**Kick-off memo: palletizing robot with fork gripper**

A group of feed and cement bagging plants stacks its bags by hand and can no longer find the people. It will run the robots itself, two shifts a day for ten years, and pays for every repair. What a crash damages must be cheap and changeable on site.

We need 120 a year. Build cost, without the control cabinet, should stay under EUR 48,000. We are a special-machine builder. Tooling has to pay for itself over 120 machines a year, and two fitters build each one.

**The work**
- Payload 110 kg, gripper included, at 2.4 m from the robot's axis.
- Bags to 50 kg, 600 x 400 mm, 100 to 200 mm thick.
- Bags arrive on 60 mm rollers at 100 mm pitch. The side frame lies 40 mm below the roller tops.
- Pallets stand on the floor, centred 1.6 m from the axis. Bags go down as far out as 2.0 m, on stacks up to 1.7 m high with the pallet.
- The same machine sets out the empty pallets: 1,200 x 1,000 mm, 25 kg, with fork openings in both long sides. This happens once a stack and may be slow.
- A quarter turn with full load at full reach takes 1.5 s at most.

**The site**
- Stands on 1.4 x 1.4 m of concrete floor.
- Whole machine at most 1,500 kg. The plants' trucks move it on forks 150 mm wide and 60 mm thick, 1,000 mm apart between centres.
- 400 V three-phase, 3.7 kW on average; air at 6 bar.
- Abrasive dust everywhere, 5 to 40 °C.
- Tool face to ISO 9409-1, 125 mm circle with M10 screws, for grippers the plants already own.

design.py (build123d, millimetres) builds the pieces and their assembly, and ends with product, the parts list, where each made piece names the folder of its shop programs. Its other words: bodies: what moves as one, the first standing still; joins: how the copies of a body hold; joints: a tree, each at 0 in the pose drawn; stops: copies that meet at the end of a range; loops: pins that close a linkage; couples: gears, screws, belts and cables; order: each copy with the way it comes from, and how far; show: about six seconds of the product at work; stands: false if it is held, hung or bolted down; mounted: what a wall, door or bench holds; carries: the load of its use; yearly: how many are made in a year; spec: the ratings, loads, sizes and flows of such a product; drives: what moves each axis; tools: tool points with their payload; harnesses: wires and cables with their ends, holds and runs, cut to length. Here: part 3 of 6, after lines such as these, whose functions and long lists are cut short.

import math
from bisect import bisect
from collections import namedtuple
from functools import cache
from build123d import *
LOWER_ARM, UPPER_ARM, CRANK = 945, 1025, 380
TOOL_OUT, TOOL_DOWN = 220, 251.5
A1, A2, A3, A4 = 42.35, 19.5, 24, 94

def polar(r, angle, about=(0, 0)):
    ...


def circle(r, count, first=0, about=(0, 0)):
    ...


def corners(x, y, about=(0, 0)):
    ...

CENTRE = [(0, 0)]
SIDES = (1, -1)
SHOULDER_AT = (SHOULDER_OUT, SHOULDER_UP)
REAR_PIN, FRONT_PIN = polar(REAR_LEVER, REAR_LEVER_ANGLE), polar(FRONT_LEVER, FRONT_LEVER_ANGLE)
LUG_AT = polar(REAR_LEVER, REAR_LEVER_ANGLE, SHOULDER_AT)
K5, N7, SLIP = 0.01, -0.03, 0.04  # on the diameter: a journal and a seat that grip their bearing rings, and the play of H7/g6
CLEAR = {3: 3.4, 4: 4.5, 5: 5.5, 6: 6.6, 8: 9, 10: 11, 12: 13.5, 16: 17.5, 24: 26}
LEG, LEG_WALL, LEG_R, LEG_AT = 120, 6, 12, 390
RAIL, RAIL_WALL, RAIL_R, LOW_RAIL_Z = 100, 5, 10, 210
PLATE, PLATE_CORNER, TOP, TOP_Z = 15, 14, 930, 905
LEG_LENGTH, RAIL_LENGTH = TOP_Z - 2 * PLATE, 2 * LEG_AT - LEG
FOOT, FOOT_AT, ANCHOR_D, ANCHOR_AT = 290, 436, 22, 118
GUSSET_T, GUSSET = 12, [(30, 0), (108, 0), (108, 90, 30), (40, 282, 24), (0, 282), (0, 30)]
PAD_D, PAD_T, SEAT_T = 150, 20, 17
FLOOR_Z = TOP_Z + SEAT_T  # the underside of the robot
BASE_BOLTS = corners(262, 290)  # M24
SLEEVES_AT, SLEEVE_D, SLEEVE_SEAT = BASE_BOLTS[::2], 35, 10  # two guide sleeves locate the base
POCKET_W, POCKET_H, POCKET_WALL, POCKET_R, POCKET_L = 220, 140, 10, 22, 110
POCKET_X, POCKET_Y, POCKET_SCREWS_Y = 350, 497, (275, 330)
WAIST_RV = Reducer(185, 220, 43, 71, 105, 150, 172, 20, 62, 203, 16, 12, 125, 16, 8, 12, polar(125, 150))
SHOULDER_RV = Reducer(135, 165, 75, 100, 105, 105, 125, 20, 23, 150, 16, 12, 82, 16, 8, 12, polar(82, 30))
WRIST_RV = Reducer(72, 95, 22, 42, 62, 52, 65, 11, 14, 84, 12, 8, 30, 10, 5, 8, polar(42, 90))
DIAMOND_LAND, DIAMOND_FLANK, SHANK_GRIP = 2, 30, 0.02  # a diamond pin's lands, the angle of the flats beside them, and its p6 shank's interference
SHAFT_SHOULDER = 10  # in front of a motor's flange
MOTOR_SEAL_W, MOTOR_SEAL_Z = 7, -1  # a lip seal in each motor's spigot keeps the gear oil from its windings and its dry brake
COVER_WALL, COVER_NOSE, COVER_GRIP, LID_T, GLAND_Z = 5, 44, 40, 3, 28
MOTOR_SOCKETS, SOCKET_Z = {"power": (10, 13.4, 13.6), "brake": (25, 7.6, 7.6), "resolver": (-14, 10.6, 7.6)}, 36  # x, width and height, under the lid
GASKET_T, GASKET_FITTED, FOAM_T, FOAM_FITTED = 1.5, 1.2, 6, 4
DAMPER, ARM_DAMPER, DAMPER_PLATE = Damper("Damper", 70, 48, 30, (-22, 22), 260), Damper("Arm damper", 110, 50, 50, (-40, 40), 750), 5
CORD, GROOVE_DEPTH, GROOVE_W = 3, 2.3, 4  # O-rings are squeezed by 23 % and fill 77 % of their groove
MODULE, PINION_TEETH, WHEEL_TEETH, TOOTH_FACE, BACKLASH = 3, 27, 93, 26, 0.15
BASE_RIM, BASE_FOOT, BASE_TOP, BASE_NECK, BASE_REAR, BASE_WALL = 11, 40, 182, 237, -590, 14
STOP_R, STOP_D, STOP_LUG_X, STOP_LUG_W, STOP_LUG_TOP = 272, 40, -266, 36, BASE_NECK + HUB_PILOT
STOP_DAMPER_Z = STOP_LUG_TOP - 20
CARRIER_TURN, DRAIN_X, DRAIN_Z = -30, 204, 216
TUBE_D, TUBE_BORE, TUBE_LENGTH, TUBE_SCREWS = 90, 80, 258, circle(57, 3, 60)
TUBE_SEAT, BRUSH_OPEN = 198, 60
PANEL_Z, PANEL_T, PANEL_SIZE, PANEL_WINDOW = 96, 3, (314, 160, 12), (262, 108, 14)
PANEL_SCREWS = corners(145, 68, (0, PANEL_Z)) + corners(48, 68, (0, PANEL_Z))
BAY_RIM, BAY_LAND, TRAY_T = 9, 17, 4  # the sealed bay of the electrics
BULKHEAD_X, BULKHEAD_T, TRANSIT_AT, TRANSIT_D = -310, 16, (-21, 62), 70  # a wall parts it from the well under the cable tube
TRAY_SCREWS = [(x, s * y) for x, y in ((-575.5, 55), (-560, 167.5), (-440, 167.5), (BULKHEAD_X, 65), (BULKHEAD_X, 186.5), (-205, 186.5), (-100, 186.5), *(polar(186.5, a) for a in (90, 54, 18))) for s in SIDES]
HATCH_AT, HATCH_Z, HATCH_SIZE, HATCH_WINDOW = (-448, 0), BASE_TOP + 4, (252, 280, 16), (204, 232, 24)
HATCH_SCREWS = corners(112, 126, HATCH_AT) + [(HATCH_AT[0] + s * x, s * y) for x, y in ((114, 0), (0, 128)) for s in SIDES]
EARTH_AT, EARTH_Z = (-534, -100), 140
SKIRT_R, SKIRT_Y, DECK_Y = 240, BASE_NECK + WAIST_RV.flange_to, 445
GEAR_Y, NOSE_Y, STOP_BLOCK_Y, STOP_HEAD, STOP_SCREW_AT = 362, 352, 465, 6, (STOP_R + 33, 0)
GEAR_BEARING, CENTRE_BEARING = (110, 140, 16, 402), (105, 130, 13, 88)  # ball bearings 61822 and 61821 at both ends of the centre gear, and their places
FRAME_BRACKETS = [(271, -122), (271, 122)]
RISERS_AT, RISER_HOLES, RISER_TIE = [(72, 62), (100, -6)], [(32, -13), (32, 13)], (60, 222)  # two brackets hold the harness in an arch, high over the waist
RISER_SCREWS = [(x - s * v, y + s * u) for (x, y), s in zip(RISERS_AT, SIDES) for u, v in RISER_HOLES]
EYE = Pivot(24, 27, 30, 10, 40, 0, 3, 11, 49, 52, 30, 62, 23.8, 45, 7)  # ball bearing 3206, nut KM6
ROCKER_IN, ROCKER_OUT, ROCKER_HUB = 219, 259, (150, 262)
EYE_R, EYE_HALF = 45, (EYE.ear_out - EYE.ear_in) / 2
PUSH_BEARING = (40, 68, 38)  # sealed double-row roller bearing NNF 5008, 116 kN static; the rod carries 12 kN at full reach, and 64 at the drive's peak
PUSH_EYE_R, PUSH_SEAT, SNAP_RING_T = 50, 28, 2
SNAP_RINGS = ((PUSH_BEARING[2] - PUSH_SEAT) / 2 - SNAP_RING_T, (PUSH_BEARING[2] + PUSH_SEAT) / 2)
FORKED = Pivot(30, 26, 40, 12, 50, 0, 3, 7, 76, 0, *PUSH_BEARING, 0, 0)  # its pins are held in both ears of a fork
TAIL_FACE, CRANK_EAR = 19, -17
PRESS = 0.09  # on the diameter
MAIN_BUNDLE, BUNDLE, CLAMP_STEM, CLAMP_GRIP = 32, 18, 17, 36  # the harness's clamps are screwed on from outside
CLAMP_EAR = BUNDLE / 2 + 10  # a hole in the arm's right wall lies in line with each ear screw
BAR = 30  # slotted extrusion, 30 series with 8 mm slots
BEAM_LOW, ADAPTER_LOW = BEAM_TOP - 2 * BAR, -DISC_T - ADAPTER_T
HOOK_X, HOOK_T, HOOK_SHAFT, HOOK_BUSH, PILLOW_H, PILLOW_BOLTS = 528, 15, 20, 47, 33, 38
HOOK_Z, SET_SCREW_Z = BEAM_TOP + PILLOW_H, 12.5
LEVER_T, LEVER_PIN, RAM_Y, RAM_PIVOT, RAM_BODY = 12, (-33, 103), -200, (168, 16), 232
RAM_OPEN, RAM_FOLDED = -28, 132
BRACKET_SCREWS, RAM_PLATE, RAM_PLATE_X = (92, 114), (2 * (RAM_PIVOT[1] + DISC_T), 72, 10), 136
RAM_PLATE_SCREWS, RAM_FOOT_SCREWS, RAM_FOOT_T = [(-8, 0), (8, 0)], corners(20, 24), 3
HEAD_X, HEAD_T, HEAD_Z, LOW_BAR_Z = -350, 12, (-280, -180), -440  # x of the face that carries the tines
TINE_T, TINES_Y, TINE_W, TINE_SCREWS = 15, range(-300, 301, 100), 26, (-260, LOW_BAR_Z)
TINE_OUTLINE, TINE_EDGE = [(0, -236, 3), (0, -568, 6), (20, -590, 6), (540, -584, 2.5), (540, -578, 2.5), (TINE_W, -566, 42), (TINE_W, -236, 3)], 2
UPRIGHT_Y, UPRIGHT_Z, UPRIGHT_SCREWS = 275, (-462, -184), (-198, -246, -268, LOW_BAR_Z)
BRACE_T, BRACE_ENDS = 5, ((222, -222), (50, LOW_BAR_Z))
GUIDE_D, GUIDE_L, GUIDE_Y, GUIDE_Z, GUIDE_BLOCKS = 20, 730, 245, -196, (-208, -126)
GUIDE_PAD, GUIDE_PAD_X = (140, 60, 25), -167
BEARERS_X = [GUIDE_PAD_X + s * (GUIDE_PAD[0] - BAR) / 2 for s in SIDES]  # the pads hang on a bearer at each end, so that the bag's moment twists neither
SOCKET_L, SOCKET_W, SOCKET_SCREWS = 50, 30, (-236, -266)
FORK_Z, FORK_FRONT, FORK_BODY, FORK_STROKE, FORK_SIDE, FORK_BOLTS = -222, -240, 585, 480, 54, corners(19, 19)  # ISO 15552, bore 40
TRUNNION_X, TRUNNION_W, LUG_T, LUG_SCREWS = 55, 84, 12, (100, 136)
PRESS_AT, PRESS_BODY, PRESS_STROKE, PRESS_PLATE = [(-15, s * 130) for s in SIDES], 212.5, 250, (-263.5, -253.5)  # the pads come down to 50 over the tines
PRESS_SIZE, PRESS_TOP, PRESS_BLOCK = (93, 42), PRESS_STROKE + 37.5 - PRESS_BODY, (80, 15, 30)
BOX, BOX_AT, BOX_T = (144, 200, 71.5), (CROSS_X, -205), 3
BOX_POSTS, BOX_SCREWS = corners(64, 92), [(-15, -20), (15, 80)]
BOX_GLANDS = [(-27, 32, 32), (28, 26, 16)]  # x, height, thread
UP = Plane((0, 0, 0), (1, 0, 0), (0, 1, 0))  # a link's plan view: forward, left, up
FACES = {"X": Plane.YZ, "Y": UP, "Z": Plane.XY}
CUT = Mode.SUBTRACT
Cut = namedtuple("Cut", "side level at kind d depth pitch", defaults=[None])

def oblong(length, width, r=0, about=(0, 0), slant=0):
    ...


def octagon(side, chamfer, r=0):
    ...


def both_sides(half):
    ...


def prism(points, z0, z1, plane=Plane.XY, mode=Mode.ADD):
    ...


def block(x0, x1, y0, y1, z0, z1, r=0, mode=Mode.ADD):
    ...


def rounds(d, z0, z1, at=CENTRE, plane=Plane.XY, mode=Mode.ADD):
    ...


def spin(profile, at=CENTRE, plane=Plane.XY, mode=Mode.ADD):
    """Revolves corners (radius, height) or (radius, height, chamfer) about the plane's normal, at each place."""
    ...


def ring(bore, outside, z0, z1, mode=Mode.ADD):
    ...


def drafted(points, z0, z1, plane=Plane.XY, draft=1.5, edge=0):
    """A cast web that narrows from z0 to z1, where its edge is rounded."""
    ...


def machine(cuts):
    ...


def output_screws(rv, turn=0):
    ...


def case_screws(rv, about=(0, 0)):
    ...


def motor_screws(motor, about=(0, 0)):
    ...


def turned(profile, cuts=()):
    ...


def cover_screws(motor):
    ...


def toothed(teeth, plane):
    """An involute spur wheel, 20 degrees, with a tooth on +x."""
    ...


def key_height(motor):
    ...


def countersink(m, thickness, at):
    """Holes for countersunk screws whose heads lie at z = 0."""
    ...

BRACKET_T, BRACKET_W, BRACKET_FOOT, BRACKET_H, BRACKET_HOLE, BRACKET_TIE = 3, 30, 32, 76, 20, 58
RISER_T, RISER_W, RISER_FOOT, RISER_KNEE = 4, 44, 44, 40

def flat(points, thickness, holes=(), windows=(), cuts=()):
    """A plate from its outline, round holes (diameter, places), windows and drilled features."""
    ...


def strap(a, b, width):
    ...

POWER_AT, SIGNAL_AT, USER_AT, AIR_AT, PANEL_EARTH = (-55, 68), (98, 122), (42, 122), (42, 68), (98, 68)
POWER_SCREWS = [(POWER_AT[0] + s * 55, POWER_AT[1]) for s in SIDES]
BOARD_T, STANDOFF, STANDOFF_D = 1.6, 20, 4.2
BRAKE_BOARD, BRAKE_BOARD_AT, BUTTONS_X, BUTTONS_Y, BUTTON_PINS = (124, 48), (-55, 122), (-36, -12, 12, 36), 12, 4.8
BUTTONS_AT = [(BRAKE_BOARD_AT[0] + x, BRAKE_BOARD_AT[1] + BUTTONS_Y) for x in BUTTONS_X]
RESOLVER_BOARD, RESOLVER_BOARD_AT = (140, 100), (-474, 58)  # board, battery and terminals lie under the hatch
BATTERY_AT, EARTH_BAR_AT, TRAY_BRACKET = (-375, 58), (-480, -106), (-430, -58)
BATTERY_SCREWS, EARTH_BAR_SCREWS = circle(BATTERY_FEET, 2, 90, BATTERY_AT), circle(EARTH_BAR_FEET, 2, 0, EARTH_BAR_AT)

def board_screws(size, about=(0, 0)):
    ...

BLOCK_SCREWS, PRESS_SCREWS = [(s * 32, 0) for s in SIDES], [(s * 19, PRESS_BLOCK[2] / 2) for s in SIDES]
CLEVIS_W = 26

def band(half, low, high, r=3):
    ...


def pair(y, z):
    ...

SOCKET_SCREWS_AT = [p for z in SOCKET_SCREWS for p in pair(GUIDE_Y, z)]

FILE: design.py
FORK_HEAD_CUTS = [Cut("+Z", HEAD_T, [(y, TINE_SCREWS[0]) for y in TINES_Y] + pair(*BRACE_ENDS[0]), "tap", 6, HEAD_T + 2),
                  Cut("+Z", HEAD_T, [p for z in UPRIGHT_SCREWS[:-1] for p in pair(UPRIGHT_Y, z)], "drill", CLEAR[6], HEAD_T + 1),
                  Cut("+Z", HEAD_T, SOCKET_SCREWS_AT, "drill", CLEAR[8], HEAD_T + 1),
                  Cut("+Z", HEAD_T, pair(GUIDE_Y, GUIDE_Z), "drill", CLEAR[10], HEAD_T + 1)]
FORK_BAR_CUTS = [Cut("+Z", HEAD_T, [(y, LOW_BAR_Z) for y in TINES_Y], "tap", 4, HEAD_T + 2), Cut("+Z", HEAD_T, pair(*BRACE_ENDS[1]), "tap", 6, HEAD_T + 2),
                 Cut("+Z", HEAD_T, pair(UPRIGHT_Y, LOW_BAR_Z), "drill", CLEAR[6], HEAD_T + 1)]


def make_fork_head():
    return flat(band(TINES_Y[-1] + 11, *HEAD_Z), HEAD_T, [(CLEAR[12], [(0, FORK_Z)])], [oblong(72, 44, 12, at) for y in (76, 162) for at in pair(y, -218)], FORK_HEAD_CUTS)


def make_fork_bar():
    return flat(band(TINES_Y[-1] + 11, LOW_BAR_Z - 15, LOW_BAR_Z + 15), HEAD_T, cuts=FORK_BAR_CUTS)


def make_fork_brace():
    return flat(strap(*BRACE_ENDS, 24), BRACE_T, [(CLEAR[6], BRACE_ENDS)])


# The bag presses a tine against the low bar, so a thin screw is enough there; it leaves 31 MPa beside its hole.
TINE_CUTS = [Cut("+X", TINE_W, [(z, TINE_T / 2)], "drill", CLEAR[d], TINE_W + 1) for z, d in zip(TINE_SCREWS, (6, 4))]


def make_tine():
    with BuildPart() as p:
        prism(TINE_OUTLINE, 0, TINE_T)
        fillet(p.faces().filter_by(Plane.XY).edges(), TINE_EDGE)  # the bag slides over these edges
        machine(TINE_CUTS)
    return p.part


GUIDE_ROD_CUTS = [Cut("-Z", 0, CENTRE, "tap", 10, 22), Cut("+Z", GUIDE_L, CENTRE, "tap", 8, 17)]


def make_guide_rod():
    with BuildPart() as p:
        rounds(GUIDE_D, 0, GUIDE_L)
        machine(GUIDE_ROD_CUTS)
    return p.part


ROD_SOCKET_CUTS = [Cut("+Z", SOCKET_L, [(0, GUIDE_Z)], "ream", GUIDE_D, SOCKET_L + 1), Cut("-Z", 0, [(0, z) for z in SOCKET_SCREWS], "tap", 8, 16)]


def make_rod_socket():  # leads the bag's moment from the fork into a guide rod
    return flat(band(SOCKET_W / 2, *HEAD_Z, 0), SOCKET_L, cuts=ROD_SOCKET_CUTS)


PAD_SCREWS = [(x - GUIDE_PAD_X, 0) for x in BEARERS_X]
GUIDE_PAD_CUTS = [Cut("-Z", 0, PAD_SCREWS, "sink", 11, 7.5), Cut("-Z", 7.5, PAD_SCREWS, "drill", CLEAR[6], 18), Cut("-Z", 0, CENTRE, "sink", 40, 20),
                  Cut("-Z", 0, [p for x in GUIDE_BLOCKS for p in corners(20, 20, (x - GUIDE_PAD_X, 0))], "tap", 5, 13)]


def make_guide_pad():
    return flat(oblong(*GUIDE_PAD[:2]), GUIDE_PAD[2], cuts=GUIDE_PAD_CUTS)


# ---------------------------------------------------------------- standard parts
def hexagon(across):
    return circle(across / math.sqrt(3), 6)


def shank(d, length):
    tip = min(0.12 * d, 0.6)
    return [(0, -length), (d / 2 - tip, -length), (d / 2, tip - length)]


@cache
def screw(name):
    standard, size = name.split()
    d, length = map(int, size[1:].split("x"))
    with BuildPart() as p:
        if standard == "ISO4017":
            spin(shank(d, length) + [(d / 2, 0), (0, 0)])
            prism(hexagon(1.5 * d), 0, 0.625 * d)
        elif standard == "ISO4762":
            head, key = {4: (7, 3), 5: (8.5, 4), 6: (10, 5), 8: (13, 6), 10: (16, 8), 12: (18, 10), 16: (24, 14)}[d]
            spin(shank(d, length) + [(d / 2, 0), (head / 2, 0), (head / 2, 0.9 * d), (0.44 * head, d), (0, d)])
            prism(hexagon(key), 0.45 * d, d, mode=CUT)
        elif standard == "ISO7380":
            head = {3: 5.7, 4: 7.6, 5: 9.5, 6: 10.5, 8: 14}[d]
            spin(shank(d, length) + [(d / 2, 0), (head / 2, 0), (head / 2, 0.08 * d), (0.42 * head, 0.3 * d), (0.22 * head, 0.55 * d), (0, 0.55 * d)])
            prism(hexagon(0.62 * d), 0.2 * d, d, mode=CUT)
        elif standard == "ISO4026":
            spin(shank(d, length) + [(d / 2, 0), (0, 0)])
            prism(hexagon(d / 2), -0.4 * length, 0, mode=CUT)
        else:
            spin(shank(d, length) + [(d / 2, -0.62 * d), (1.12 * d, 0), (0, 0)])
            prism(hexagon(0.66 * d), -0.44 * d, 0, mode=CUT)
    return p.part


def nut(d, across, height):
    return flat(hexagon(across), height, [(d, CENTRE)])


def insert_nut():
    with BuildPart() as p:
        add(nut(12, 18, 10.8))
        spin([(6, 10.8), (8.45, 10.8), (7.2, 14.4), (6, 14.4)])
    return p.part


def flush_plug():
    with BuildPart() as p:
        spin(shank(10, 8) + [(5, 0), (0, 0)])
        prism(hexagon(5), -4, 0, mode=CUT)
    return p.part


def sleeve(bore, outside, length):
    with BuildPart() as p:
        ring(bore, outside, 0, length)
    return p.part


def diamond_pin(d, length, shank):
    """A round shank, and a head that bears on two lands along y: a pilot centres the two pieces, and the pin only clocks them."""
    r, tight = (d - SLIP) / 2, (d + SHANK_GRIP) / 2
    land = (DIAMOND_LAND / 2, math.sqrt(r ** 2 - (DIAMOND_LAND / 2) ** 2))
    ridge = land[0] + land[1] * math.tan(math.radians(DIAMOND_FLANK))
    with BuildPart() as p:
        spin([(0, 0), (tight, 0, 0.1 * d), (tight, shank), (r, shank), (r, length, 0.1 * d), (0, length)])
        relief = [(ridge, 0), polar(d, 90 + DIAMOND_FLANK, (ridge, 0)), (d, d), (d, -d), polar(d, -90 - DIAMOND_FLANK, (ridge, 0))]
        for s in SIDES:
            prism([(s * x, y) for x, y in relief], shank, length, mode=CUT)
    return p.part


def clinch_stud():
    return turned([(0, 0), (3, 0), (3, 16, 0.6), (0, 16)])


def circlip(bore, outside, thickness, gap):
    with BuildPart() as p:
        ring(bore, outside, 0, thickness)
        block(0, outside, -gap / 2, gap / 2, 0, thickness, mode=CUT)
    return p.part


def brush_grommet():  # keeps dust out of the cable tube, and lets the cables twist; its bristles as they are pushed aside
    r, inner = TUBE_BORE / 2, BRUSH_OPEN / 2
    return turned([(r - 2, -16), (r, -16, 0.8), (r, 0), (r + 5, 0), (r + 5, 3, 1), (r - 2, 3), (inner, -2), (inner, -5), (r - 2, -2)])


def cable_transit():
    r, half = TRANSIT_D / 2 + 2.4, BULKHEAD_T / 2
    return turned([(MAIN_BUNDLE / 2, -half - 4, 3), (r, -half - 4, 3.5), (r, half), (r + 5, half), (r + 5, half + 5, 1), (MAIN_BUNDLE / 2, half + 5, 3)])


def drain_plug():
    with BuildPart() as p:
        spin(shank(16, 12) + [(8, 0), (11, 0), (11, 1.5), (10.5, 1.5), (10.5, 4.5), (0, 4.5)])
        prism(hexagon(17), 4.5, 10.5)
    return p.part


def damper(size):
    """A polyurethane block, bonded to a steel plate."""
    with BuildPart() as p:
        prism(oblong(size.length, size.width, 5), 0, DAMPER_PLATE)
        add(drafted(oblong(size.length - 2, size.width - 2, 7), DAMPER_PLATE, size.height, draft=3, edge=3))
        rounds(CLEAR[6], 0, DAMPER_PLATE, [(x, 0) for x in size.screws], mode=CUT)
        rounds(12, DAMPER_PLATE, size.height, [(x, 0) for x in size.screws], mode=CUT)
    return p.part


def hose_clamp():
    """Two rubber-lined shells, screwed together at their ears, on a tapped stem."""
    middle = BUNDLE / 2 + CLAMP_STEM
    with BuildPart() as p:
        rounds(BUNDLE + 10, -10, 10, [(0, middle)], Plane.YZ)
        block(-8, 8, -CLAMP_EAR - 5, CLAMP_EAR + 5, middle - 2, middle + 2, 3)
        rounds(8, middle - 5, middle + 5, [(0, s * CLAMP_EAR) for s in SIDES])
        prism(hexagon(13), 0, CLAMP_STEM - 2)
        rounds(BUNDLE, -10, 10, [(0, middle)], Plane.YZ, CUT)
        rounds(6, 0, 11, mode=CUT)
    return p.part


def lock_nut(d, outside, width):
    with BuildPart() as p:
        spin([(d / 2, 0), (outside / 2 - 4, 0), (outside / 2, 2), (outside / 2, width), (d / 2, width)])
        for a in range(0, 360, 90):
            prism(oblong(5, 5, 0, polar(outside / 2, a), a), 0, width, mode=CUT)
    return p.part


def lip_seal(bore, outside, width):
    a, b = bore / 2, outside / 2 + 0.2
    return turned([(a + 1, 0), (b, 0), (b, width), (b - 1.5, width), (b - 1.5, 1.5), (a + 2.5, 1.5), (a + 2, width - 1), (a - 0.65, width - 1), (a - 0.65, width - 2)])


def o_ring(bore, cord):
    with BuildPart() as p:
        Torus((bore + cord) / 2, cord / 2)
    return p.part


def raceway(bore, outside, width, taper):
    """The track in the outer ring: a cone for rollers, a groove for balls."""
    race = (0.3 * bore + 0.7 * outside) / 2
    return [(race - taper, 1), *[(race + 2, 0.35 * width), (race + 2, 0.65 * width)] * (not taper), (race + taper, width - 1)]


def bearing_inner(bore, outside, width, taper=0):
    """The inner ring with its rolling elements."""
    a, land = bore / 2, (0.65 * bore + 0.35 * outside) / 2
    return turned([(a, 0, 0.8), (land, 0), (land, 1), *[(r - 0.05, z) for r, z in raceway(bore, outside, width, taper)], (land, width - 1), (land, width), (a, width, 0.8)])


def bearing_outer(bore, outside, width, taper=0):
    track, r = raceway(bore, outside, width, taper), outside / 2
    return turned([(track[0][0] + 0.3, 0), (r, 0, 0.8), (r, width, 0.8), (track[-1][0] + 0.3, width), *reversed(track)])


def grooved_outer():
    with BuildPart() as p:
        add(bearing_outer(*PUSH_BEARING))
        for z in SNAP_RINGS:
            ring(FORKED.outer - 2, FORKED.outer + 2, z, z + SNAP_RING_T, CUT)
    return p.part


@cache
def slot_nut():
    with BuildPart() as p:
        half = [(3.9, -0.5), (3.9, -2.2), (7.8, -2.2), (7.8, -4.5), (5, -7.3)]
        prism(half + [(-x, z) for x, z in reversed(half)], -8, 8, Plane.YZ)
        rounds(6, -8, 0, mode=CUT)
    return p.part


ANGLE_HOLE, ANGLE_T = 21, 4.5


def corner_bracket():
    with BuildPart() as p:
        prism([(0, 0), (35, 0), (35, ANGLE_T), (ANGLE_T, 35), (0, 35)], -14, 14, Plane.XZ)
        block(ANGLE_T, 40, -10.5, 10.5, ANGLE_T, 40, mode=CUT)
        for start, end in ((3, 10), (31, 35)):  # keys that sit in the slots
            block(start, end, -4, 4, -2, 0)
            block(-2, 0, -4, 4, start, end)
        rounds(CLEAR[6], 0, ANGLE_T, [(ANGLE_HOLE, 0)], mode=CUT)
        rounds(CLEAR[6], 0, ANGLE_T, [(0, ANGLE_HOLE)], Plane.YZ, CUT)
    return p.part


def end_cap(cells):
    with BuildPart() as p:
        prism(oblong(cells * BAR, BAR, 2), 0, 3)
        rounds(6.8 + PRESS, -7, 0, [((k - (cells - 1) / 2) * BAR, 0) for k in range(cells)])
    return p.part


def plain_stud(d, length, head):
    """A threaded stud under a round head of corners (radius, height)."""
    return turned(shank(d, length) + [(d / 2, 0), *head, (0, head[-1][1])])


def gland(thread, across, height, bore, reach=9):
    with BuildPart() as p:
        spin([(bore / 2, -reach), (thread / 2, -reach), (thread / 2, 0.4 * height), (across / 2 - 0.5, 0.4 * height), (across / 2 - 0.5, height, 0.1 * across), (bore / 2, height)])
        for low, high in ((0, 0.16 * height), (0.45 * height, 0.7 * height)):
            prism(hexagon(across), low, high)
        if bore:
            rounds(bore, 0, height, mode=CUT)
    return p.part


def conduit_gland():
    with BuildPart() as p:
        add(gland(32, 42, 58, 26))
        rounds(41, 0, 30)
        rounds(26, 0, 30, mode=CUT)
        rounds(35, 10, 58, mode=CUT)
    return p.part


# ---------------------------------------------------------------- cycloidal reducers: z = 0 is the output face
def reducer_levels(rv):
    """Where the two main bearings start, and where the room of the discs starts and ends."""
    first, second = 0.17 * rv.length, 0.93 * rv.length - rv.width
    return first, second, first + rv.width + 2, second - 2


def crank_circle(rv):
    return {WAIST_RV: 108, SHOULDER_RV: 62, WRIST_RV: 33}[rv]


def reducer_posts(rv, gap=0):
    inner, outer = (rv.carrier + crank_circle(rv)) / 2 - 0.17 * rv.carrier - gap, 0.95 * rv.carrier + gap
    return [[polar(inner, a - 27 - gap), *(polar(outer, a + k * (27 + gap) / 2) for k in (-2, -1, 0, 1, 2)), polar(inner, a + 27 + gap), polar(inner, a)] for a in (90, 210, 330)]

def case_ring(rv):
    """Radius and height of the case's O-ring: in the face under a motor adapter, or else round the spigot."""
    if rv == SHOULDER_RV:
        return rv.body, rv.flange_to - GROOVE_DEPTH + CORD / 2
    return rv.body - GROOVE_DEPTH + CORD / 2, rv.flange_to + 7


OUTPUT_RINGS = {"Waist": {"output": 84}, "Shoulder": {"inner": 67, "outer": 97}, "Wrist": {"output": 15}}  # radii of the O-rings in the output face


def ring_groove(r, z, face=0):
    """Round the middle of an O-ring: in a spigot, or in a face that looks up (1) or down (-1)."""
    if face:
        ring(2 * r - GROOVE_W, 2 * r + GROOVE_W, z - face * CORD / 2, z + face * CORD / 2, CUT)
    else:
        ring(2 * r - CORD, 2 * r + CORD, z - GROOVE_W / 2, z + GROOVE_W / 2, CUT)


def reducer_case(rv):
    _, _, low, high = reducer_levels(rv)
    pins, end, body = rv.race - rv.width / 4, max(rv.flange_to, rv.length - 5), rv.body - SLIP / 2
    with BuildPart() as p:
        spin([(rv.race, rv.nose), (body - 1, rv.nose), (body, rv.nose + 1), (body, end - 1), (body - 1, end), (rv.race, end), (rv.race, high + 2), (pins, high + 2), (pins, low - 2), (rv.race, low - 2)])
        ring(2 * body - 4, 2 * rv.flange, rv.flange_from, rv.flange_to)
        if rv == SHOULDER_RV:  # pilot for the motor adapter
            spin([(rv.race - 10, end - 2), (rv.race, end - 2), (rv.race, end), (rv.race - 5.1, end), (rv.race - 5.1, end + 3), (rv.race - 10, end + 3)])
        if rv == WAIST_RV:  # a collar, scalloped round the screws' heads
            spin([(body - 2, rv.flange_from - 24), (rv.case_r + 3, rv.flange_from - 24, 5), (rv.case_r + 3, rv.flange_from), (body - 2, rv.flange_from)])
            rounds(30, 0, rv.flange_from, case_screws(rv), mode=CUT)
        rounds(0.3 * rv.width, low, high, circle(pins, 40))
        rounds(CLEAR[rv.case_m], rv.flange_from, rv.flange_to, case_screws(rv), mode=CUT)
        ring_groove(*case_ring(rv), face=rv == SHOULDER_RV)
    return p.part


def reducer_carrier(rv, rings):
    _, _, low, high = reducer_levels(rv)
    with BuildPart() as p:
        spin([(0, 0), (rv.carrier - SLIP / 2, 0, 0.8), (rv.carrier - SLIP / 2, rv.nose - 1), (rv.carrier, rv.nose), (rv.carrier, low), (0, low)])
        ring(2 * rv.hollow, 2 * rv.carrier, high, rv.length)
        for post in reducer_posts(rv):
            prism(post, low, high)
        rounds(rv.width, 0.7 * low, rv.length, circle(crank_circle(rv), 3, 30), mode=CUT)
        if rv == SHOULDER_RV:
            rounds(CLEAR[rv.out_m], 0, rv.length, output_screws(rv), mode=CUT)
        else:
            rounds(rv.out_m, 0, 1.8 * rv.out_m, output_screws(rv), mode=CUT)
        rounds(rv.dowel, 0, 1.25 * rv.dowel, [rv.dowel_at], mode=CUT)
        if rv == WAIST_RV:
            rounds(2 * rv.hollow, 0, low, mode=CUT)
            rounds(CENTRE_BEARING[1], CENTRE_BEARING[3], CENTRE_BEARING[3] + CENTRE_BEARING[2], mode=CUT)
        if rv == WRIST_RV:  # the oil's way out
            rounds(8, 0, low, mode=CUT)
        for r in rings.values():
            ring_groove(r, GROOVE_DEPTH - CORD / 2, face=-1)
    return p.part


def reducer_disc(rv):
    _, _, low, high = reducer_levels(rv)
    thick, r = (high - low) / 2 - 1, rv.race - 0.4 * rv.width - 0.3
    with BuildPart() as p:
        ring(2 * rv.hollow, 2 * r, 0, thick)
        rounds(0.5 * rv.width, 0, thick, circle(r + 0.1 * rv.width, 39), mode=CUT)
        rounds(1.5 * rv.width, 0, thick, circle(crank_circle(rv), 3, 30), mode=CUT)
        for post in reducer_posts(rv, 2):
            prism(post, 0, thick, mode=CUT)
    return p.part


def reducer_crank(rv):
    """An eccentric shaft with its spur wheel."""
    _, _, low, high = reducer_levels(rv)
    r, wheel = rv.width / 2, crank_circle(rv) - rv.hollow + 0.5
    return turned([(0, 0.7 * low), (r, 0.7 * low), (r, low), (1.5 * r, low), (1.5 * r, high), (r, high), (r, rv.length + 1), (wheel, rv.length + 1), (wheel, rv.length + 1 + r), (0, rv.length + 1 + r)])


def reducer_bearing(bore, outside, w):
    a, b = bore / 2 + 0.05, outside / 2
    third = (b - a) / 3
    return turned([(a, 0), (a + third, 0), (a + third, 2), (b - third, 2), (b - third, 0), (b, 0), (b, w), (b - third, w), (b - third, w - 2), (a + third, w - 2), (a + third, w), (a, w)])


def main_bearing(rv):
    return reducer_bearing(2 * rv.carrier, 2 * rv.race, rv.width)


def reducer_seal(rv):
    return lip_seal(2 * rv.carrier, 2 * rv.race, reducer_levels(rv)[0] - rv.nose - 1)


INPUT_REACH = 14


def reducer_input(rv, motor, motor_face):
    tip = motor_face - motor.shaft_length
    with BuildPart() as p:
        rounds(2 * rv.hollow - 2, rv.length - INPUT_REACH, motor_face - SHAFT_SHOULDER)
        rounds(motor.shaft + 12, rv.length + rv.width / 2 + 3, motor_face - SHAFT_SHOULDER)
        rounds(motor.shaft, tip, motor_face, mode=CUT)
        rounds(CLEAR[motor.centre_m], 0, tip, mode=CUT)
        block(0, key_height(motor), -motor.key / 2, motor.key / 2, tip, motor_face, mode=CUT)
    return p.part


def centre_gear():
    low = GEAR_Y - BASE_NECK
    with BuildPart() as p:
        extrude(toothed(WHEEL_TEETH, Plane.XY.offset(low + 1)), TOOTH_FACE - 2, dir=(0, 0, 1))
        bore, _, width, seat = CENTRE_BEARING
        rounds(bore, seat, low)
        rounds(2 * WAIST_RV.hollow - 2, seat + width + 1, low + 2)
        bore, _, width, seat = GEAR_BEARING
        spin([(0, low), (bore / 2 + 4, low), (bore / 2 + 4, seat - BASE_NECK), (bore / 2, seat - BASE_NECK), (bore / 2, seat + width - BASE_NECK, 0.8), (0, seat + width - BASE_NECK)])
        rounds(TUBE_D + 6, 0, 200, mode=CUT)
        ring(140, 245, low + 12, low + TOOTH_FACE, CUT)
    return p.part


# ---------------------------------------------------------------- servo motors: z = 0 is the flange face
def motor_levels(m):
    """Radius of the stator, its two ends, and the rear shield."""
    return 0.44 * m.side, 0.15 * m.length, 0.7 * m.length, m.length - m.flange


def motor_housing(m):
    bore, _, _, shield = motor_levels(m)
    with BuildPart() as p:
        prism(octagon(m.side, 0.07 * m.side, 6), 0, m.flange)
        prism(octagon(m.side - 4, m.chamfer, 6), m.flange, m.length)
        for low, high in ((m.flange, 0.24 * m.length), (0.74 * m.length, m.length)):  # end shields
            prism(octagon(m.side, m.chamfer, 12), low, high)
        r = m.spigot / 2 - 0.06
        spin([(0, -8), (r - 0.8, -8), (r, -7.2), (r, -6), (r - 1.9, -6), (r - 1.9, -2.5), (r, -2.5), (r, 0), (0, 0)])
        rounds(CLEAR[m.bolt_m], 0, m.flange, motor_screws(m), mode=CUT)
        for a in range(45, 360, 90):
            prism(strap(polar(m.bolt_r, a), polar(m.bolt_r + 30, a), 1.5 * m.bolt_m + 3), m.flange, m.length, mode=CUT)
        rounds(2 * bore, m.flange, shield, mode=CUT)
        rounds(2.25 * m.shaft, -8, m.length, mode=CUT)
        block(0.9 * bore, 0.995 * bore, -0.17 * bore, 0.17 * bore, shield, m.length, mode=CUT)
        rounds(5, m.length - 11.5, m.length, cover_screws(m), mode=CUT)
    return p.part


def receptacle(m, which, foot=None):
    """The housing on a motor's lead that the harness is plugged into."""
    (x, w, h), z = MOTOR_SOCKETS[which], m.length + SOCKET_Z
    block(x - w / 2 - 1, x + w / 2 + 1, 0, 15, foot or z - h / 2 - 1, z + h / 2 + 1)
    block(x - w / 2, x + w / 2, 0, 12, z - h / 2, z + h / 2, mode=CUT)


def motor_stator(m):
    r, low, high, _ = motor_levels(m)
    with BuildPart() as p:
        spin([(0.66 * r, low, 4), (0.92 * r, low, 4), (0.92 * r, low + 12), (r, low + 12), (r, high - 12), (0.92 * r, high - 12), (0.92 * r, high, 4), (0.66 * r, high, 4),
              (0.66 * r, high - 12), (0.6 * r, high - 12), (0.6 * r, low + 12), (0.66 * r, low + 12)])
        top = m.length + SOCKET_Z + 4
        block(0.91 * r, 0.985 * r, -0.16 * r, 0.16 * r, high - 14, top)  # leads the windings' and the brake's wires out
        prism([(0.92 * r, 0), (0.92 * r, 0.15 * r), (32, 22), (3, 22), (3, 14), (32, 14)], top - 8, top)
        receptacle(m, "power")
        receptacle(m, "brake")
    return p.part


def motor_rotor(m):
    r, low, high, _ = motor_levels(m)
    a, b = m.shaft / 2, m.shaft / 2 + 2
    with BuildPart() as p:
        spin([(0, -m.shaft_length), (a - 1, -m.shaft_length), (a, 1 - m.shaft_length), (a, -SHAFT_SHOULDER), (b, -SHAFT_SHOULDER), (b, low + 12), (0.6 * r - 1, low + 12), (0.6 * r - 1, high - 12), (b, high - 12),
              (b, m.length - 1), (6, m.length - 1), (6, m.length + 22), (0, m.length + 22)])
        block(0, key_height(m) - 0.3, -m.key / 2, m.key / 2, 4 - m.shaft_length, -17)
        rounds(m.centre_m, -m.shaft_length, m.centre_depth - m.shaft_length, mode=CUT)  # DIN 332-D
    return p.part


def motor_bearing(m):
    return sleeve(m.shaft + 4.1, 2.25 * m.shaft, m.flange - 2)


def motor_seal(m):
    return lip_seal(m.shaft + 4, 2.25 * m.shaft, MOTOR_SEAL_W)


def motor_brake(m):
    r, _, high, shield = motor_levels(m)
    a = m.shaft / 2 + 2.5
    return turned([(a, high + 4), (0.8 * r, high + 4), (0.8 * r, high + 8), (0.7 * r, high + 8), (0.7 * r, high + 11), (0.9 * r, high + 11), (0.9 * r, shield), (a, shield)])


def motor_resolver(m):
    with BuildPart() as p:
        spin([(6.3, m.length), (1.125 * m.shaft + 6, m.length), (1.125 * m.shaft + 6, m.length + 4), (24, m.length + 4), (24, m.length + 25, 2), (6.3, m.length + 25)])
        receptacle(m, "resolver", m.length + 22)
    return p.part


# ---------------------------------------------------------------- the gripper's bought units
def pillow_housing():
    with BuildPart() as p:
        prism([(-49, -PILLOW_H), (49, -PILLOW_H), (49, 12.5 - PILLOW_H, 3), (28, 12.5 - PILLOW_H, 3), (28, 28, 27.9), (-28, 28, 27.9), (-28, 12.5 - PILLOW_H, 3), (-49, 12.5 - PILLOW_H, 3)], -9.5, 9.5)
        rounds(42, -9.5, 9.5, mode=CUT)
        rounds(7, -PILLOW_H, 0, pair(PILLOW_BOLTS, 0), UP, CUT)
    return p.part


def pillow_insert():
    with BuildPart() as p:
        spin([(HOOK_SHAFT / 2, -16), (14.5, -16), (14.5, -8), (20.95, -8), (20.95, 8), (14.5, 8), (14.5, 16), (HOOK_SHAFT / 2, 16)])
        rounds(5, 0, 15, [(0, SET_SCREW_Z)], Plane.YZ, CUT)
    return p.part


def locking_bush():
    with BuildPart() as p:
        ring(HOOK_SHAFT - PRESS, HOOK_BUSH + PRESS, 0, HOOK_T + 1)  # as its screws spread it
        rounds(8.5, HOOK_T + 1, HOOK_T + 6, circle(17, 8))
        for at in circle(17, 8):
            prism([(x + at[0], y + at[1]) for x, y in hexagon(4)], HOOK_T + 3, HOOK_T + 6, mode=CUT)
    return p.part


RAM_TIP = (HOOK_X + LEVER_PIN[0], HOOK_Z + LEVER_PIN[1])
RAM_SPAN, RAM_SLANT = math.dist(RAM_PIVOT, RAM_TIP), math.degrees(math.atan2(RAM_TIP[1] - RAM_PIVOT[1], RAM_TIP[0] - RAM_PIVOT[0]))
RAM_PORTS, PORT_H, RAM_CAP = (4, RAM_BODY - 12), 29, 26
RAM_PISTON = RAM_CAP - RAM_OPEN
RAM_SWITCHES = (RAM_PISTON - 4, RAM_PISTON - 4 + RAM_FOLDED)  # upright and folded in


def clevis_foot():
    """A pressed fork on a rectangular foot; the origin is on its pin."""
    back, half = RAM_PLATE_X - RAM_PIVOT[0], CLEVIS_W / 2
    with BuildPart() as p:
        prism(oblong(54, 62, 4), back, back + RAM_FOOT_T, Plane.YZ)
        for s in SIDES:
            prism(both_sides([(13, 11, 11), (back, 24)]), s * (half - RAM_FOOT_T), s * half)
        rounds(10, -half, half, mode=CUT)
        rounds(CLEAR[6], back, back + RAM_FOOT_T, RAM_FOOT_SCREWS, Plane.YZ, CUT)
    return p.part


def flow_control(at, start, height, plane):
    spin([(0, start), (6, start), (6, height + 7), (3, height + 7), (3, height + 12), (4.5, height + 12), (4.5, height + 17), (0, height + 17)], at, plane)


def hook_cylinder(back):
    end, front = RAM_BODY, RAM_BODY - RAM_CAP
    with BuildPart() as p:
        prism(hexagon(37), front + 3, end - 3, Plane.YZ)
        spin([(0, -14), (19, -14, 3), (19, RAM_CAP), (17, RAM_CAP), (17, front), (18, front), (18, end, 2), (13, end), (13, end + 8), (0, end + 8)], plane=Plane.YZ)
        spin([(0, RAM_PISTON + back), (16, RAM_PISTON + back), (16, front), (6.05, front), (6.05, end + 8), (0, end + 8)], plane=Plane.YZ, mode=CUT)
        for s in SIDES:
            block(-20, 16, -20, 20, s * (CLEVIS_W / 2 - RAM_FOOT_T - 0.3), s * 20, mode=CUT)
        rounds(10, -20, 20, mode=CUT)
        flow_control([(x, 0) for x in RAM_PORTS], 17, PORT_H, UP)
        for x in RAM_SWITCHES:  # reed switches on bands
            spin([(16.5, x + 8), (18, x + 8), (18, x + 16), (16.5, x + 16)], plane=Plane.YZ)
            block(x, x + 23, 16.5, 24, -3, 3)
    return p.part


def hook_piston():
    tip = RAM_SPAN
    with BuildPart() as p:
        spin([(0, RAM_PISTON), (15.95, RAM_PISTON), (15.95, RAM_PISTON + 20), (6, RAM_PISTON + 20), (6, tip - 50), (0, tip - 50)], plane=Plane.YZ)
        prism(hexagon(17), tip - 57, tip - 52, Plane.YZ)  # the clevis's lock nut
        prism(both_sides([(tip + 11, 9, 8), (tip - 52, 9, 3)]), -CLEVIS_W / 2, CLEVIS_W / 2)
        block(tip - 42, tip + 15, -20, 20, -LEVER_T / 2 - 0.3, LEVER_T / 2 + 0.3, mode=CUT)
        rounds(10, -20, 20, [(tip, 0)], mode=CUT)
    return p.part


FORK_PORTS, FORK_SWITCHES, FORK_ROD_OUT = (18, FORK_BODY - 18), (57, 57 + FORK_STROKE), FORK_FRONT - HEAD_X
COLLAR_AT = [(0, TRUNNION_X - FORK_FRONT)]


def fork_cylinder():
    with BuildPart() as p:
        prism(oblong(FORK_SIDE - 8, FORK_SIDE - 8, 16), 34, FORK_BODY - 34)
        rounds(12, 34, FORK_BODY - 34, FORK_BOLTS)
        for low in (0, FORK_BODY - 34):
            prism(oblong(FORK_SIDE, FORK_SIDE, 5), low, low + 34)
        prism(oblong(TRUNNION_W, FORK_SIDE + 2, 12), COLLAR_AT[0][1] - 12, COLLAR_AT[0][1] + 12)
        for s in SIDES:
            rounds(10, s * (TRUNNION_W / 2 - 16), s * TRUNNION_W / 2, COLLAR_AT, Plane.YZ, CUT)
        rounds(35, -18, 0)
        rounds(16.1, -18, 45, mode=CUT)
        rounds(40, 42, 72 + FORK_STROKE, mode=CUT)
        for low in (0, FORK_BODY - 16):
            rounds(6, low, low + 16, FORK_BOLTS, mode=CUT)
        for z in FORK_SWITCHES:  # reed switches
            block(22, 29, -3, 3, z - 12, z + 12)
        flow_control([(0, z) for z in FORK_PORTS], FORK_SIDE / 2, FORK_SIDE / 2 + 10, Plane.YZ)
    return p.part


def fork_piston():
    out, piston = -FORK_ROD_OUT, 42 + FORK_STROKE
    with BuildPart() as p:
        spin([(0, out - 26), (6, out - 26), (6, out), (12, out), (12, out + 26, 3), (8, out + 26), (8, piston), (19.95, piston), (19.95, piston + 30), (0, piston + 30)])
        prism(hexagon(21), out + 28, out + 36)
    return p.part


def guide_block():
    with BuildPart() as p:
        prism([(-27, 0), (27, 0), (27, -35), (15, -35), (11, -41), (-11, -41), (-15, -35), (-27, -35)], -25, 25, Plane.YZ)
        rounds(GUIDE_D + 0.04, -25, 25, [(0, -21)], Plane.YZ, CUT)
        for s in SIDES:
            rounds(32, s * 23, s * 25, [(0, -21)], Plane.YZ, CUT)
        rounds(CLEAR[5], -41, 0, corners(20, 20), mode=CUT)
    return p.part


PRESS_GUIDES, PRESS_PORTS, PRESS_PAD_SCREWS = pair(33, 0), (-22, 22 - PRESS_BODY), pair(17, 0)
PRESS_SWITCHES = [(-13, PRESS_TOP - 25 - down) for down in (0, PRESS_STROKE - 55)]  # raised, and on a bag


def press_cylinder():
    with BuildPart() as p:
        prism(oblong(*PRESS_SIZE, 4), -PRESS_BODY, PRESS_TOP)
        rounds(16.1, -PRESS_BODY, PRESS_TOP - 2, PRESS_GUIDES, mode=CUT)
        rounds(25, PRESS_TOP - 32 - PRESS_STROKE, PRESS_TOP - 18, mode=CUT)
        rounds(12.1, -PRESS_BODY, -30, mode=CUT)
        rounds(6, -PRESS_SIZE[1] / 2, PRESS_SIZE[1] / 2, PRESS_SCREWS, UP, CUT)
        rounds(14, 46, 62, [(0, z) for z in PRESS_PORTS], Plane.YZ)
        flow_control([(54, -z) for z in PRESS_PORTS], 0, 6, UP)
        for y, z in PRESS_SWITCHES:  # reed switches, sunk in the body
            block(46, 47, y - 2, y + 2, z - 12, z + 12)
    return p.part


def press_piston():
    low, high = (z - ADAPTER_LOW for z in PRESS_PLATE)
    with BuildPart() as p:
        prism(oblong(91, 38, 3), low, high)
        rounds(16, high, PRESS_TOP - 4, PRESS_GUIDES)
        spin([(0, high), (6, high), (6, PRESS_TOP - 32), (12.45, PRESS_TOP - 32), (12.45, PRESS_TOP - 18), (0, PRESS_TOP - 18)])
        rounds(6, low, high, PRESS_PAD_SCREWS, mode=CUT)
    return p.part


PRESS_PAD = (210, 70, 10)


def make_press_pad():
    with BuildPart() as p:
        prism(oblong(*PRESS_PAD[:2], 6), 0, PRESS_PAD[2])
        countersink(6, PRESS_PAD[2], PRESS_PAD_SCREWS)
    return p.part


VALVE_STATIONS, VALVE_FEET, VALVE_PORTS = (-40, -20, 0, 20, 40), [(15, -66), (-15, 66)], (12, 26)
VALVE_SUPPLY, REGULATOR_IN, REGULATOR_OUT = (46, -30, 18), (48, 30, 92), (62, -28, 92)


def valve_terminal():
    with BuildPart() as p:
        block(-28, 28, -74, 74, 0, 4.5, 4)
        block(-36, 36, -56, 56, 0, 36, 3)
        for y in VALVE_STATIONS:
            block(-34, 50, y - 9, y + 9, 36, 68, 2)
        rounds(11, -44, -36, [(y, z) for y in VALVE_STATIONS for z in VALVE_PORTS], Plane.YZ)
        rounds(14, 36, VALVE_SUPPLY[0], [VALVE_SUPPLY[1:]], Plane.YZ)
        rounds(CLEAR[6], 0, 5, VALVE_FEET, mode=CUT)
    return p.part


def air_regulator():
    with BuildPart() as p:
        block(-12, 30, -24, 24, 0, 4.5, 3)
        block(26, 30, -20, 20, 4.5, 110)
        block(30, 66, -20, 20, 72, 112, 5)
        spin([(0, 12), (14, 12, 8), (16, 72), (14, 112), (14, 132, 4), (0, 132)], [(48, 0)])
        rounds(14, REGULATOR_OUT[1] - 8, REGULATOR_IN[1], [(REGULATOR_IN[0], -REGULATOR_IN[2])], UP)
        rounds(13, 48, REGULATOR_OUT[0], [REGULATOR_OUT[1:]], Plane.YZ)
        rounds(38, 66, 84, [(0, 94)], Plane.YZ)
        rounds(CLEAR[6], 0, 5, [(0, s * 13) for s in SIDES], mode=CUT)
    return p.part


def footed_box(size, screws):
    """A battery pack, earth bar or terminal strip on its mounting foot."""
    with BuildPart() as p:
        block(-screws - 6, screws + 6, -7, 7, 0, 3, 3)
        block(-size[0] / 2, size[0] / 2, -size[1] / 2, size[1] / 2, 0, size[2], 3)
        rounds(CLEAR[4], 0, 3, pair(screws, 0), mode=CUT)
    return p.part


BOX_OUTLET, TERMINAL_Y, TERMINAL_Z, TERMINAL_FEET, LID_H = (-40, 26), 10, 9, 58, 22
TERMINAL_SCREWS = pair(TERMINAL_FEET, TERMINAL_Y)


def junction_box():
    long, wide, high = BOX
    with BuildPart() as p:
        prism(oblong(long, wide, 6), 0, high)
        prism(oblong(long - 2 * BOX_T, wide - 2 * BOX_T, 8), BOX_T, high, mode=CUT)
        rounds(13, 0, high, BOX_POSTS)
        rounds(4, high - 10, high, BOX_POSTS, mode=CUT)
        rounds(12, 0, TERMINAL_Z, TERMINAL_SCREWS)
        rounds(4, 2, TERMINAL_Z, TERMINAL_SCREWS, mode=CUT)
        rounds(CLEAR[6], 0, BOX_T, BOX_SCREWS, mode=CUT)
        for x, z, thread in BOX_GLANDS:
            rounds(thread + 0.4, wide / 2 - BOX_T, wide / 2, [(x, z)], Plane.XZ, CUT)
        rounds(16.4, -wide / 2, BOX_T - wide / 2, [BOX_OUTLET], Plane.XZ, CUT)
    return p.part


def box_lid():
    long, wide, _ = BOX
    with BuildPart() as p:
        prism(oblong(long, wide, 6), 0, BOX_T)
        add(drafted(oblong(long - 42, wide - 30, 6), BOX_T, LID_H, draft=3, edge=2))
        prism(oblong(long - 50, wide - 38, 4), 0, LID_H - BOX_T, mode=CUT)
        rounds(CLEAR[4], 0, BOX_T, BOX_POSTS, mode=CUT)
    return p.part


def release_button():
    return turned([(0, -STANDOFF), (7, -STANDOFF), (7, -12), (8, -12), (8, 0), (9.5, 0), (9.5, 3, 1.5), (6, 3), (6, 2), (0, 2)])


def power_socket():
    with BuildPart() as p:
        block(-62, 62, -22, 22, 0, 3, 5)
        block(-48, 48, -21, 21, 3, 28, 5)
        block(-44, 44, -16, 16, -18, 0, 2)
        block(-44, 44, -17, 17, 14, 28, 3, CUT)
        rounds(3, 4, 14, [(10 * i - 35, 10 * j) for i in range(8) for j in (-1, 0, 1)], mode=CUT)
        rounds(CLEAR[4], 0, 3, pair(55, 0), mode=CUT)
    return p.part


# ---------------------------------------------------------------- places: each piece's copies, as (body, location)
STAND = Location()
BASE = Pos(0, 0, FLOOR_Z) * Rot(0, 0, 180)
WAIST = BASE * Rot(0, 0, A1)
SIDE = WAIST * Rot(90, 0, 0)
SHOULDER = SIDE * Pos(*SHOULDER_AT)
LOWER = SHOULDER * Rot(0, 0, 90 - A2)
DRIVER = SHOULDER * Rot(0, 0, -A3)
ROCKER = LOWER * Pos(LOWER_ARM, 0) * Rot(0, 0, A2 - 90)
UPPER = ROCKER * Rot(0, 0, -A3)
HAND = UPPER * Pos(UPPER_ARM, 0) * Rot(0, 0, A3)
PUSH = DRIVER * Pos(-CRANK, 0, TAIL_FACE + EYE.ear_in + EYE_HALF) * Rot(0, 0, A3 + 90 - A2)
LOW_ROD = SIDE * Pos(*LUG_AT, ROCKER_OUT + EYE.ear_in + EYE_HALF) * Rot(0, 0, 90 - A2)
TOP_ROD = ROCKER * Pos(*FRONT_PIN, ROCKER_IN - EYE.ear_in - EYE_HALF) * Rot(0, 0, -A3)
SPINDLE = HAND * Pos(TOOL_OUT, 0) * Rot(-90, 0, 0)
TOOL = SPINDLE * Pos(0, 0, -TOOL_DOWN) * Rot(0, 0, A4)
FLIP, FRONT, ACROSS = Rot(0, 180, 0), Rot(90, 0, 0), Plane.YZ.location  # z turned down, toward -y, toward +x
QUARTER = Rot(0, 0, 90)
PLACES, SCREWS = {}, {}


def put(name, body, *locations):
    PLACES.setdefault(name, []).extend((body, at) for at in locations)


def spots(frame, points, z=0, way=1):
    """Places in a frame, with z along or against the frame's."""
    return [frame * Pos(*p, z) * (FLIP if way < 0 else STAND) for p in points]


def fasten(name, size, body, locations):
    SCREWS[name] = size
    put(name, body, *locations)


def put_damper(size, body, *seats):
    put(size.name, body, *seats)
    fasten(f"{size.name} screw", "ISO4762 M6x16", body, [at * Pos(x, 0, DAMPER_PLATE) for at in seats for x in size.screws])


def put_clamp(body, *seats):
    put("Harness clamp", body, *seats)
    fasten("Clamp screw", "ISO4762 M6x45", body, [at * Pos(0, 0, -CLAMP_GRIP) * FLIP for at in seats])


def fasten_to_slot(name, size, grip, body, faces):
    """Screws into slot nuts; each place lies on the profile's face, with x along the slot."""
    fasten(f"{name} screw", size, body, [at * Pos(0, 0, grip) for at in faces])
    put(f"{name} nut", body, *faces)


for turn in (Rot(0, 0, a) for a in range(0, 360, 90)):
    put("Foot", "stand", turn * Pos(FOOT_AT, FOOT_AT))
    put("Leg", "stand", turn * Pos(LEG_AT, LEG_AT, PLATE))
    put("Rail", "stand", *(turn * Pos(-RAIL_LENGTH / 2, y, z) * ACROSS for y, z in ((LEG_AT, LOW_RAIL_Z), (LEG_AT + 2, TOP_Z - PLATE - RAIL / 2))))
    edge, inner, tip = LEG_AT + LEG / 2, LEG_AT - LEG / 2 + LEG_R + GUSSET_T / 2, LEG_AT + LEG / 2 - LEG_R * (1 - math.sqrt(0.5))
    put("Gusset", "stand", *(turn * Pos(x, y, PLATE) * Rot(0, 0, a) * FRONT * Pos(0, 0, -GUSSET_T / 2) for x, y, a in ((edge, inner, 0), (tip, tip, 45), (inner, edge, 90))))
put("Top plate", "stand", Pos(0, 0, TOP_Z - PLATE))
put("Seat pad", "stand", *spots(STAND, BASE_BOLTS, TOP_Z))
put("Guide sleeve", "stand", *spots(BASE, SLEEVES_AT, -SLEEVE_SEAT))
put("Base", "stand", BASE)
put("Base washer", "stand", *spots(BASE, BASE_BOLTS, BASE_FOOT), *spots(STAND, BASE_BOLTS, TOP_Z - PLATE, -1))
fasten("Base bolt", "ISO4017 M24x110", "stand", spots(BASE, BASE_BOLTS, BASE_FOOT + 4))
put("Base nut", "stand", *spots(STAND, BASE_BOLTS, TOP_Z - PLATE - 4, -1))
for turn, x in ((Rot(0, 0, a), s * POCKET_X) for a in (0, 180) for s in SIDES):
    put("Pocket plate", "stand", BASE * turn * Pos(x, 0, BASE_FOOT))
    put("Fork pocket", "stand", BASE * turn * Pos(x - POCKET_L / 2, POCKET_Y, BASE_FOOT + PAD_T + POCKET_H / 2) * ACROSS)
    fasten("Pocket screw", "ISO4017 M16x50", "stand", spots(BASE * turn, [(x, y) for y in POCKET_SCREWS_Y], BASE_FOOT + PAD_T))
put("Cable tube", "stand", BASE * Pos(0, 0, TUBE_SEAT - 6))
fasten("Tube screw", "ISO4762 M6x16", "stand", spots(BASE, TUBE_SCREWS, TUBE_SEAT - 6, -1))
put("Tube O-ring", "stand", BASE * Pos(0, 0, TUBE_SEAT + GROOVE_DEPTH / 2))
put("Tube brush", "stand", BASE * Pos(0, 0, TUBE_SEAT - 6 + TUBE_LENGTH))
fasten("Earth screw", "ISO4762 M6x12", "stand", spots(BASE, [EARTH_AT], EARTH_Z + 1))  # over the earth wire's ring
put("Cable transit", "stand", *spots(BASE * ACROSS, [TRANSIT_AT], BULKHEAD_X, -1))
put_damper(DAMPER, "stand", *(BASE * Pos(STOP_LUG_X, s * STOP_LUG_W / 2, STOP_DAMPER_Z) * Rot(-90 * s, 0, 0) for s in SIDES))
put("Drain plug", "stand", BASE * Pos(DRAIN_X, 0, DRAIN_Z) * ACROSS)

PANEL, TRAY = BASE * Pos(BASE_REAR - FOAM_FITTED - PANEL_T, 0) * ACROSS, BASE * Pos(0, 0, BAY_RIM - GASKET_FITTED - TRAY_T)
put("Connector plate", "stand", PANEL)
put("Panel gasket", "stand", PANEL * Pos(0, 0, PANEL_T))
fasten("Panel screw", "ISO7380 M6x16", "stand", spots(PANEL, PANEL_SCREWS, 0, -1))
put("Power socket", "stand", *spots(PANEL, [POWER_AT], 0, -1))
fasten("Socket screw", "ISO7380 M4x10", "stand", spots(PANEL, POWER_SCREWS, -3, -1))
put("Power socket nut", "stand", *spots(PANEL, POWER_SCREWS, PANEL_T))
for name, at in (("Signal socket", SIGNAL_AT), ("User socket", USER_AT), ("Air inlet", AIR_AT)):
    put(name, "stand", *spots(PANEL, [at], 0, -1))
    put("Socket nut", "stand", *spots(PANEL, [at], PANEL_T))
put("Release button", "stand", *spots(PANEL, BUTTONS_AT, 0, -1))
put("Button nut", "stand", *spots(PANEL, BUTTONS_AT, PANEL_T))
put("Earth stud", "stand", *spots(PANEL, [PANEL_EARTH]))
put("Earth nut", "stand", *spots(PANEL, [PANEL_EARTH], PANEL_T + 1))
put("Bottom cover", "stand", TRAY)
put("Bottom gasket", "stand", TRAY * Pos(0, 0, TRAY_T))
fasten("Bottom screw", "ISO7380 M6x16", "stand", spots(TRAY, TRAY_SCREWS, 0, -1))
put("Hatch gasket", "stand", BASE * Pos(0, 0, HATCH_Z))
put("Hatch", "stand", BASE * Pos(0, 0, HATCH_Z + GASKET_FITTED))
fasten("Hatch screw", "ISO7380 M6x12", "stand", spots(BASE, HATCH_SCREWS, HATCH_Z + GASKET_FITTED + LID_T))
put("Brake board", "stand", *spots(PANEL, [BRAKE_BOARD_AT], STANDOFF + BOARD_T, -1))
put("Resolver board", "stand", *spots(TRAY, [RESOLVER_BOARD_AT], STANDOFF))
for sheet, holes in ((PANEL, board_screws(BRAKE_BOARD, BRAKE_BOARD_AT)), (TRAY, board_screws(RESOLVER_BOARD, RESOLVER_BOARD_AT))):
    put("Standoff", "stand", *spots(sheet, holes))
    fasten("Board screw", "ISO7380 M3x6", "stand", spots(sheet, holes, STANDOFF + BOARD_T))
put("Battery", "stand", TRAY * Pos(*BATTERY_AT, TRAY_T) * QUARTER)
fasten("Battery screw", "ISO7380 M4x8", "stand", spots(TRAY, BATTERY_SCREWS, TRAY_T + 3))
put("Earth bar", "stand", *spots(TRAY, [EARTH_BAR_AT], TRAY_T))
fasten("Earth bar screw", "ISO7380 M4x8", "stand", spots(TRAY, EARTH_BAR_SCREWS, TRAY_T + 3))
put("Cable bracket stud", "stand", *spots(TRAY, [TRAY_BRACKET]))
put("Cable bracket nut", "stand", *spots(TRAY, [TRAY_BRACKET], TRAY_T + BRACKET_T))
fasten("Cable bracket screw", "ISO4762 M6x16", "frame", spots(WAIST, FRAME_BRACKETS, DECK_Y - 7 + BRACKET_T))
for body, at, turn in zip(("stand", "frame", "frame"), spots(TRAY, [TRAY_BRACKET], TRAY_T) + spots(WAIST, FRAME_BRACKETS, DECK_Y - 7), (-90, 0, 0)):
    put("Cable bracket", body, at * Rot(0, 0, turn) * Pos(-BRACKET_HOLE, 0))
put("Riser bracket", "frame", *(WAIST * Pos(*at, DECK_Y - 7) * Rot(0, 0, 90 * s) for at, s in zip(RISERS_AT, SIDES)))
fasten("Riser screw", "ISO4762 M6x16", "frame", spots(WAIST, RISER_SCREWS, DECK_Y - 7 + RISER_T))


def put_reducer(name, rv, case_body, case, output_body, output):
    first, second, low, high = reducer_levels(rv)
    put(f"{name} reducer case", case_body, case)
    put(f"{name} main bearing", case_body, case * Pos(0, 0, first), case * Pos(0, 0, second))
    put(f"{name} output seal", case_body, case * Pos(0, 0, rv.nose))
    put(f"{name} case O-ring", case_body, case * Pos(0, 0, case_ring(rv)[1]))
    put(f"{name} reducer carrier", output_body, output)
    put(f"{name} dowel", output_body, output * Pos(*rv.dowel_at, -1.25 * rv.dowel - 0.5) * Rot(0, 0, math.degrees(math.atan2(rv.dowel_at[1], rv.dowel_at[0]))))
    for which in OUTPUT_RINGS[name]:
        put(f"{name} {which} O-ring", output_body, output * Pos(0, 0, GROOVE_DEPTH - CORD / 2))
    put(f"{name} cycloid disc", output_body, output * Pos(0, 0, low), output * Pos(0, 0, (low + high) / 2 + 1))
    put(f"{name} eccentric shaft", output_body, *spots(output, circle(crank_circle(rv), 3, 30)))


def mouths_of(frame, cuts, sunk=0):
    """The places of a piece's tapped holes, with z out of them."""
    return [at * Pos(0, 0, -sunk) for cut in cuts if cut.kind == "tap" for at in spots(frame * FACES[cut.side[1]].location, cut.at, cut.level, 1 if cut.side[0] == "+" else -1)]
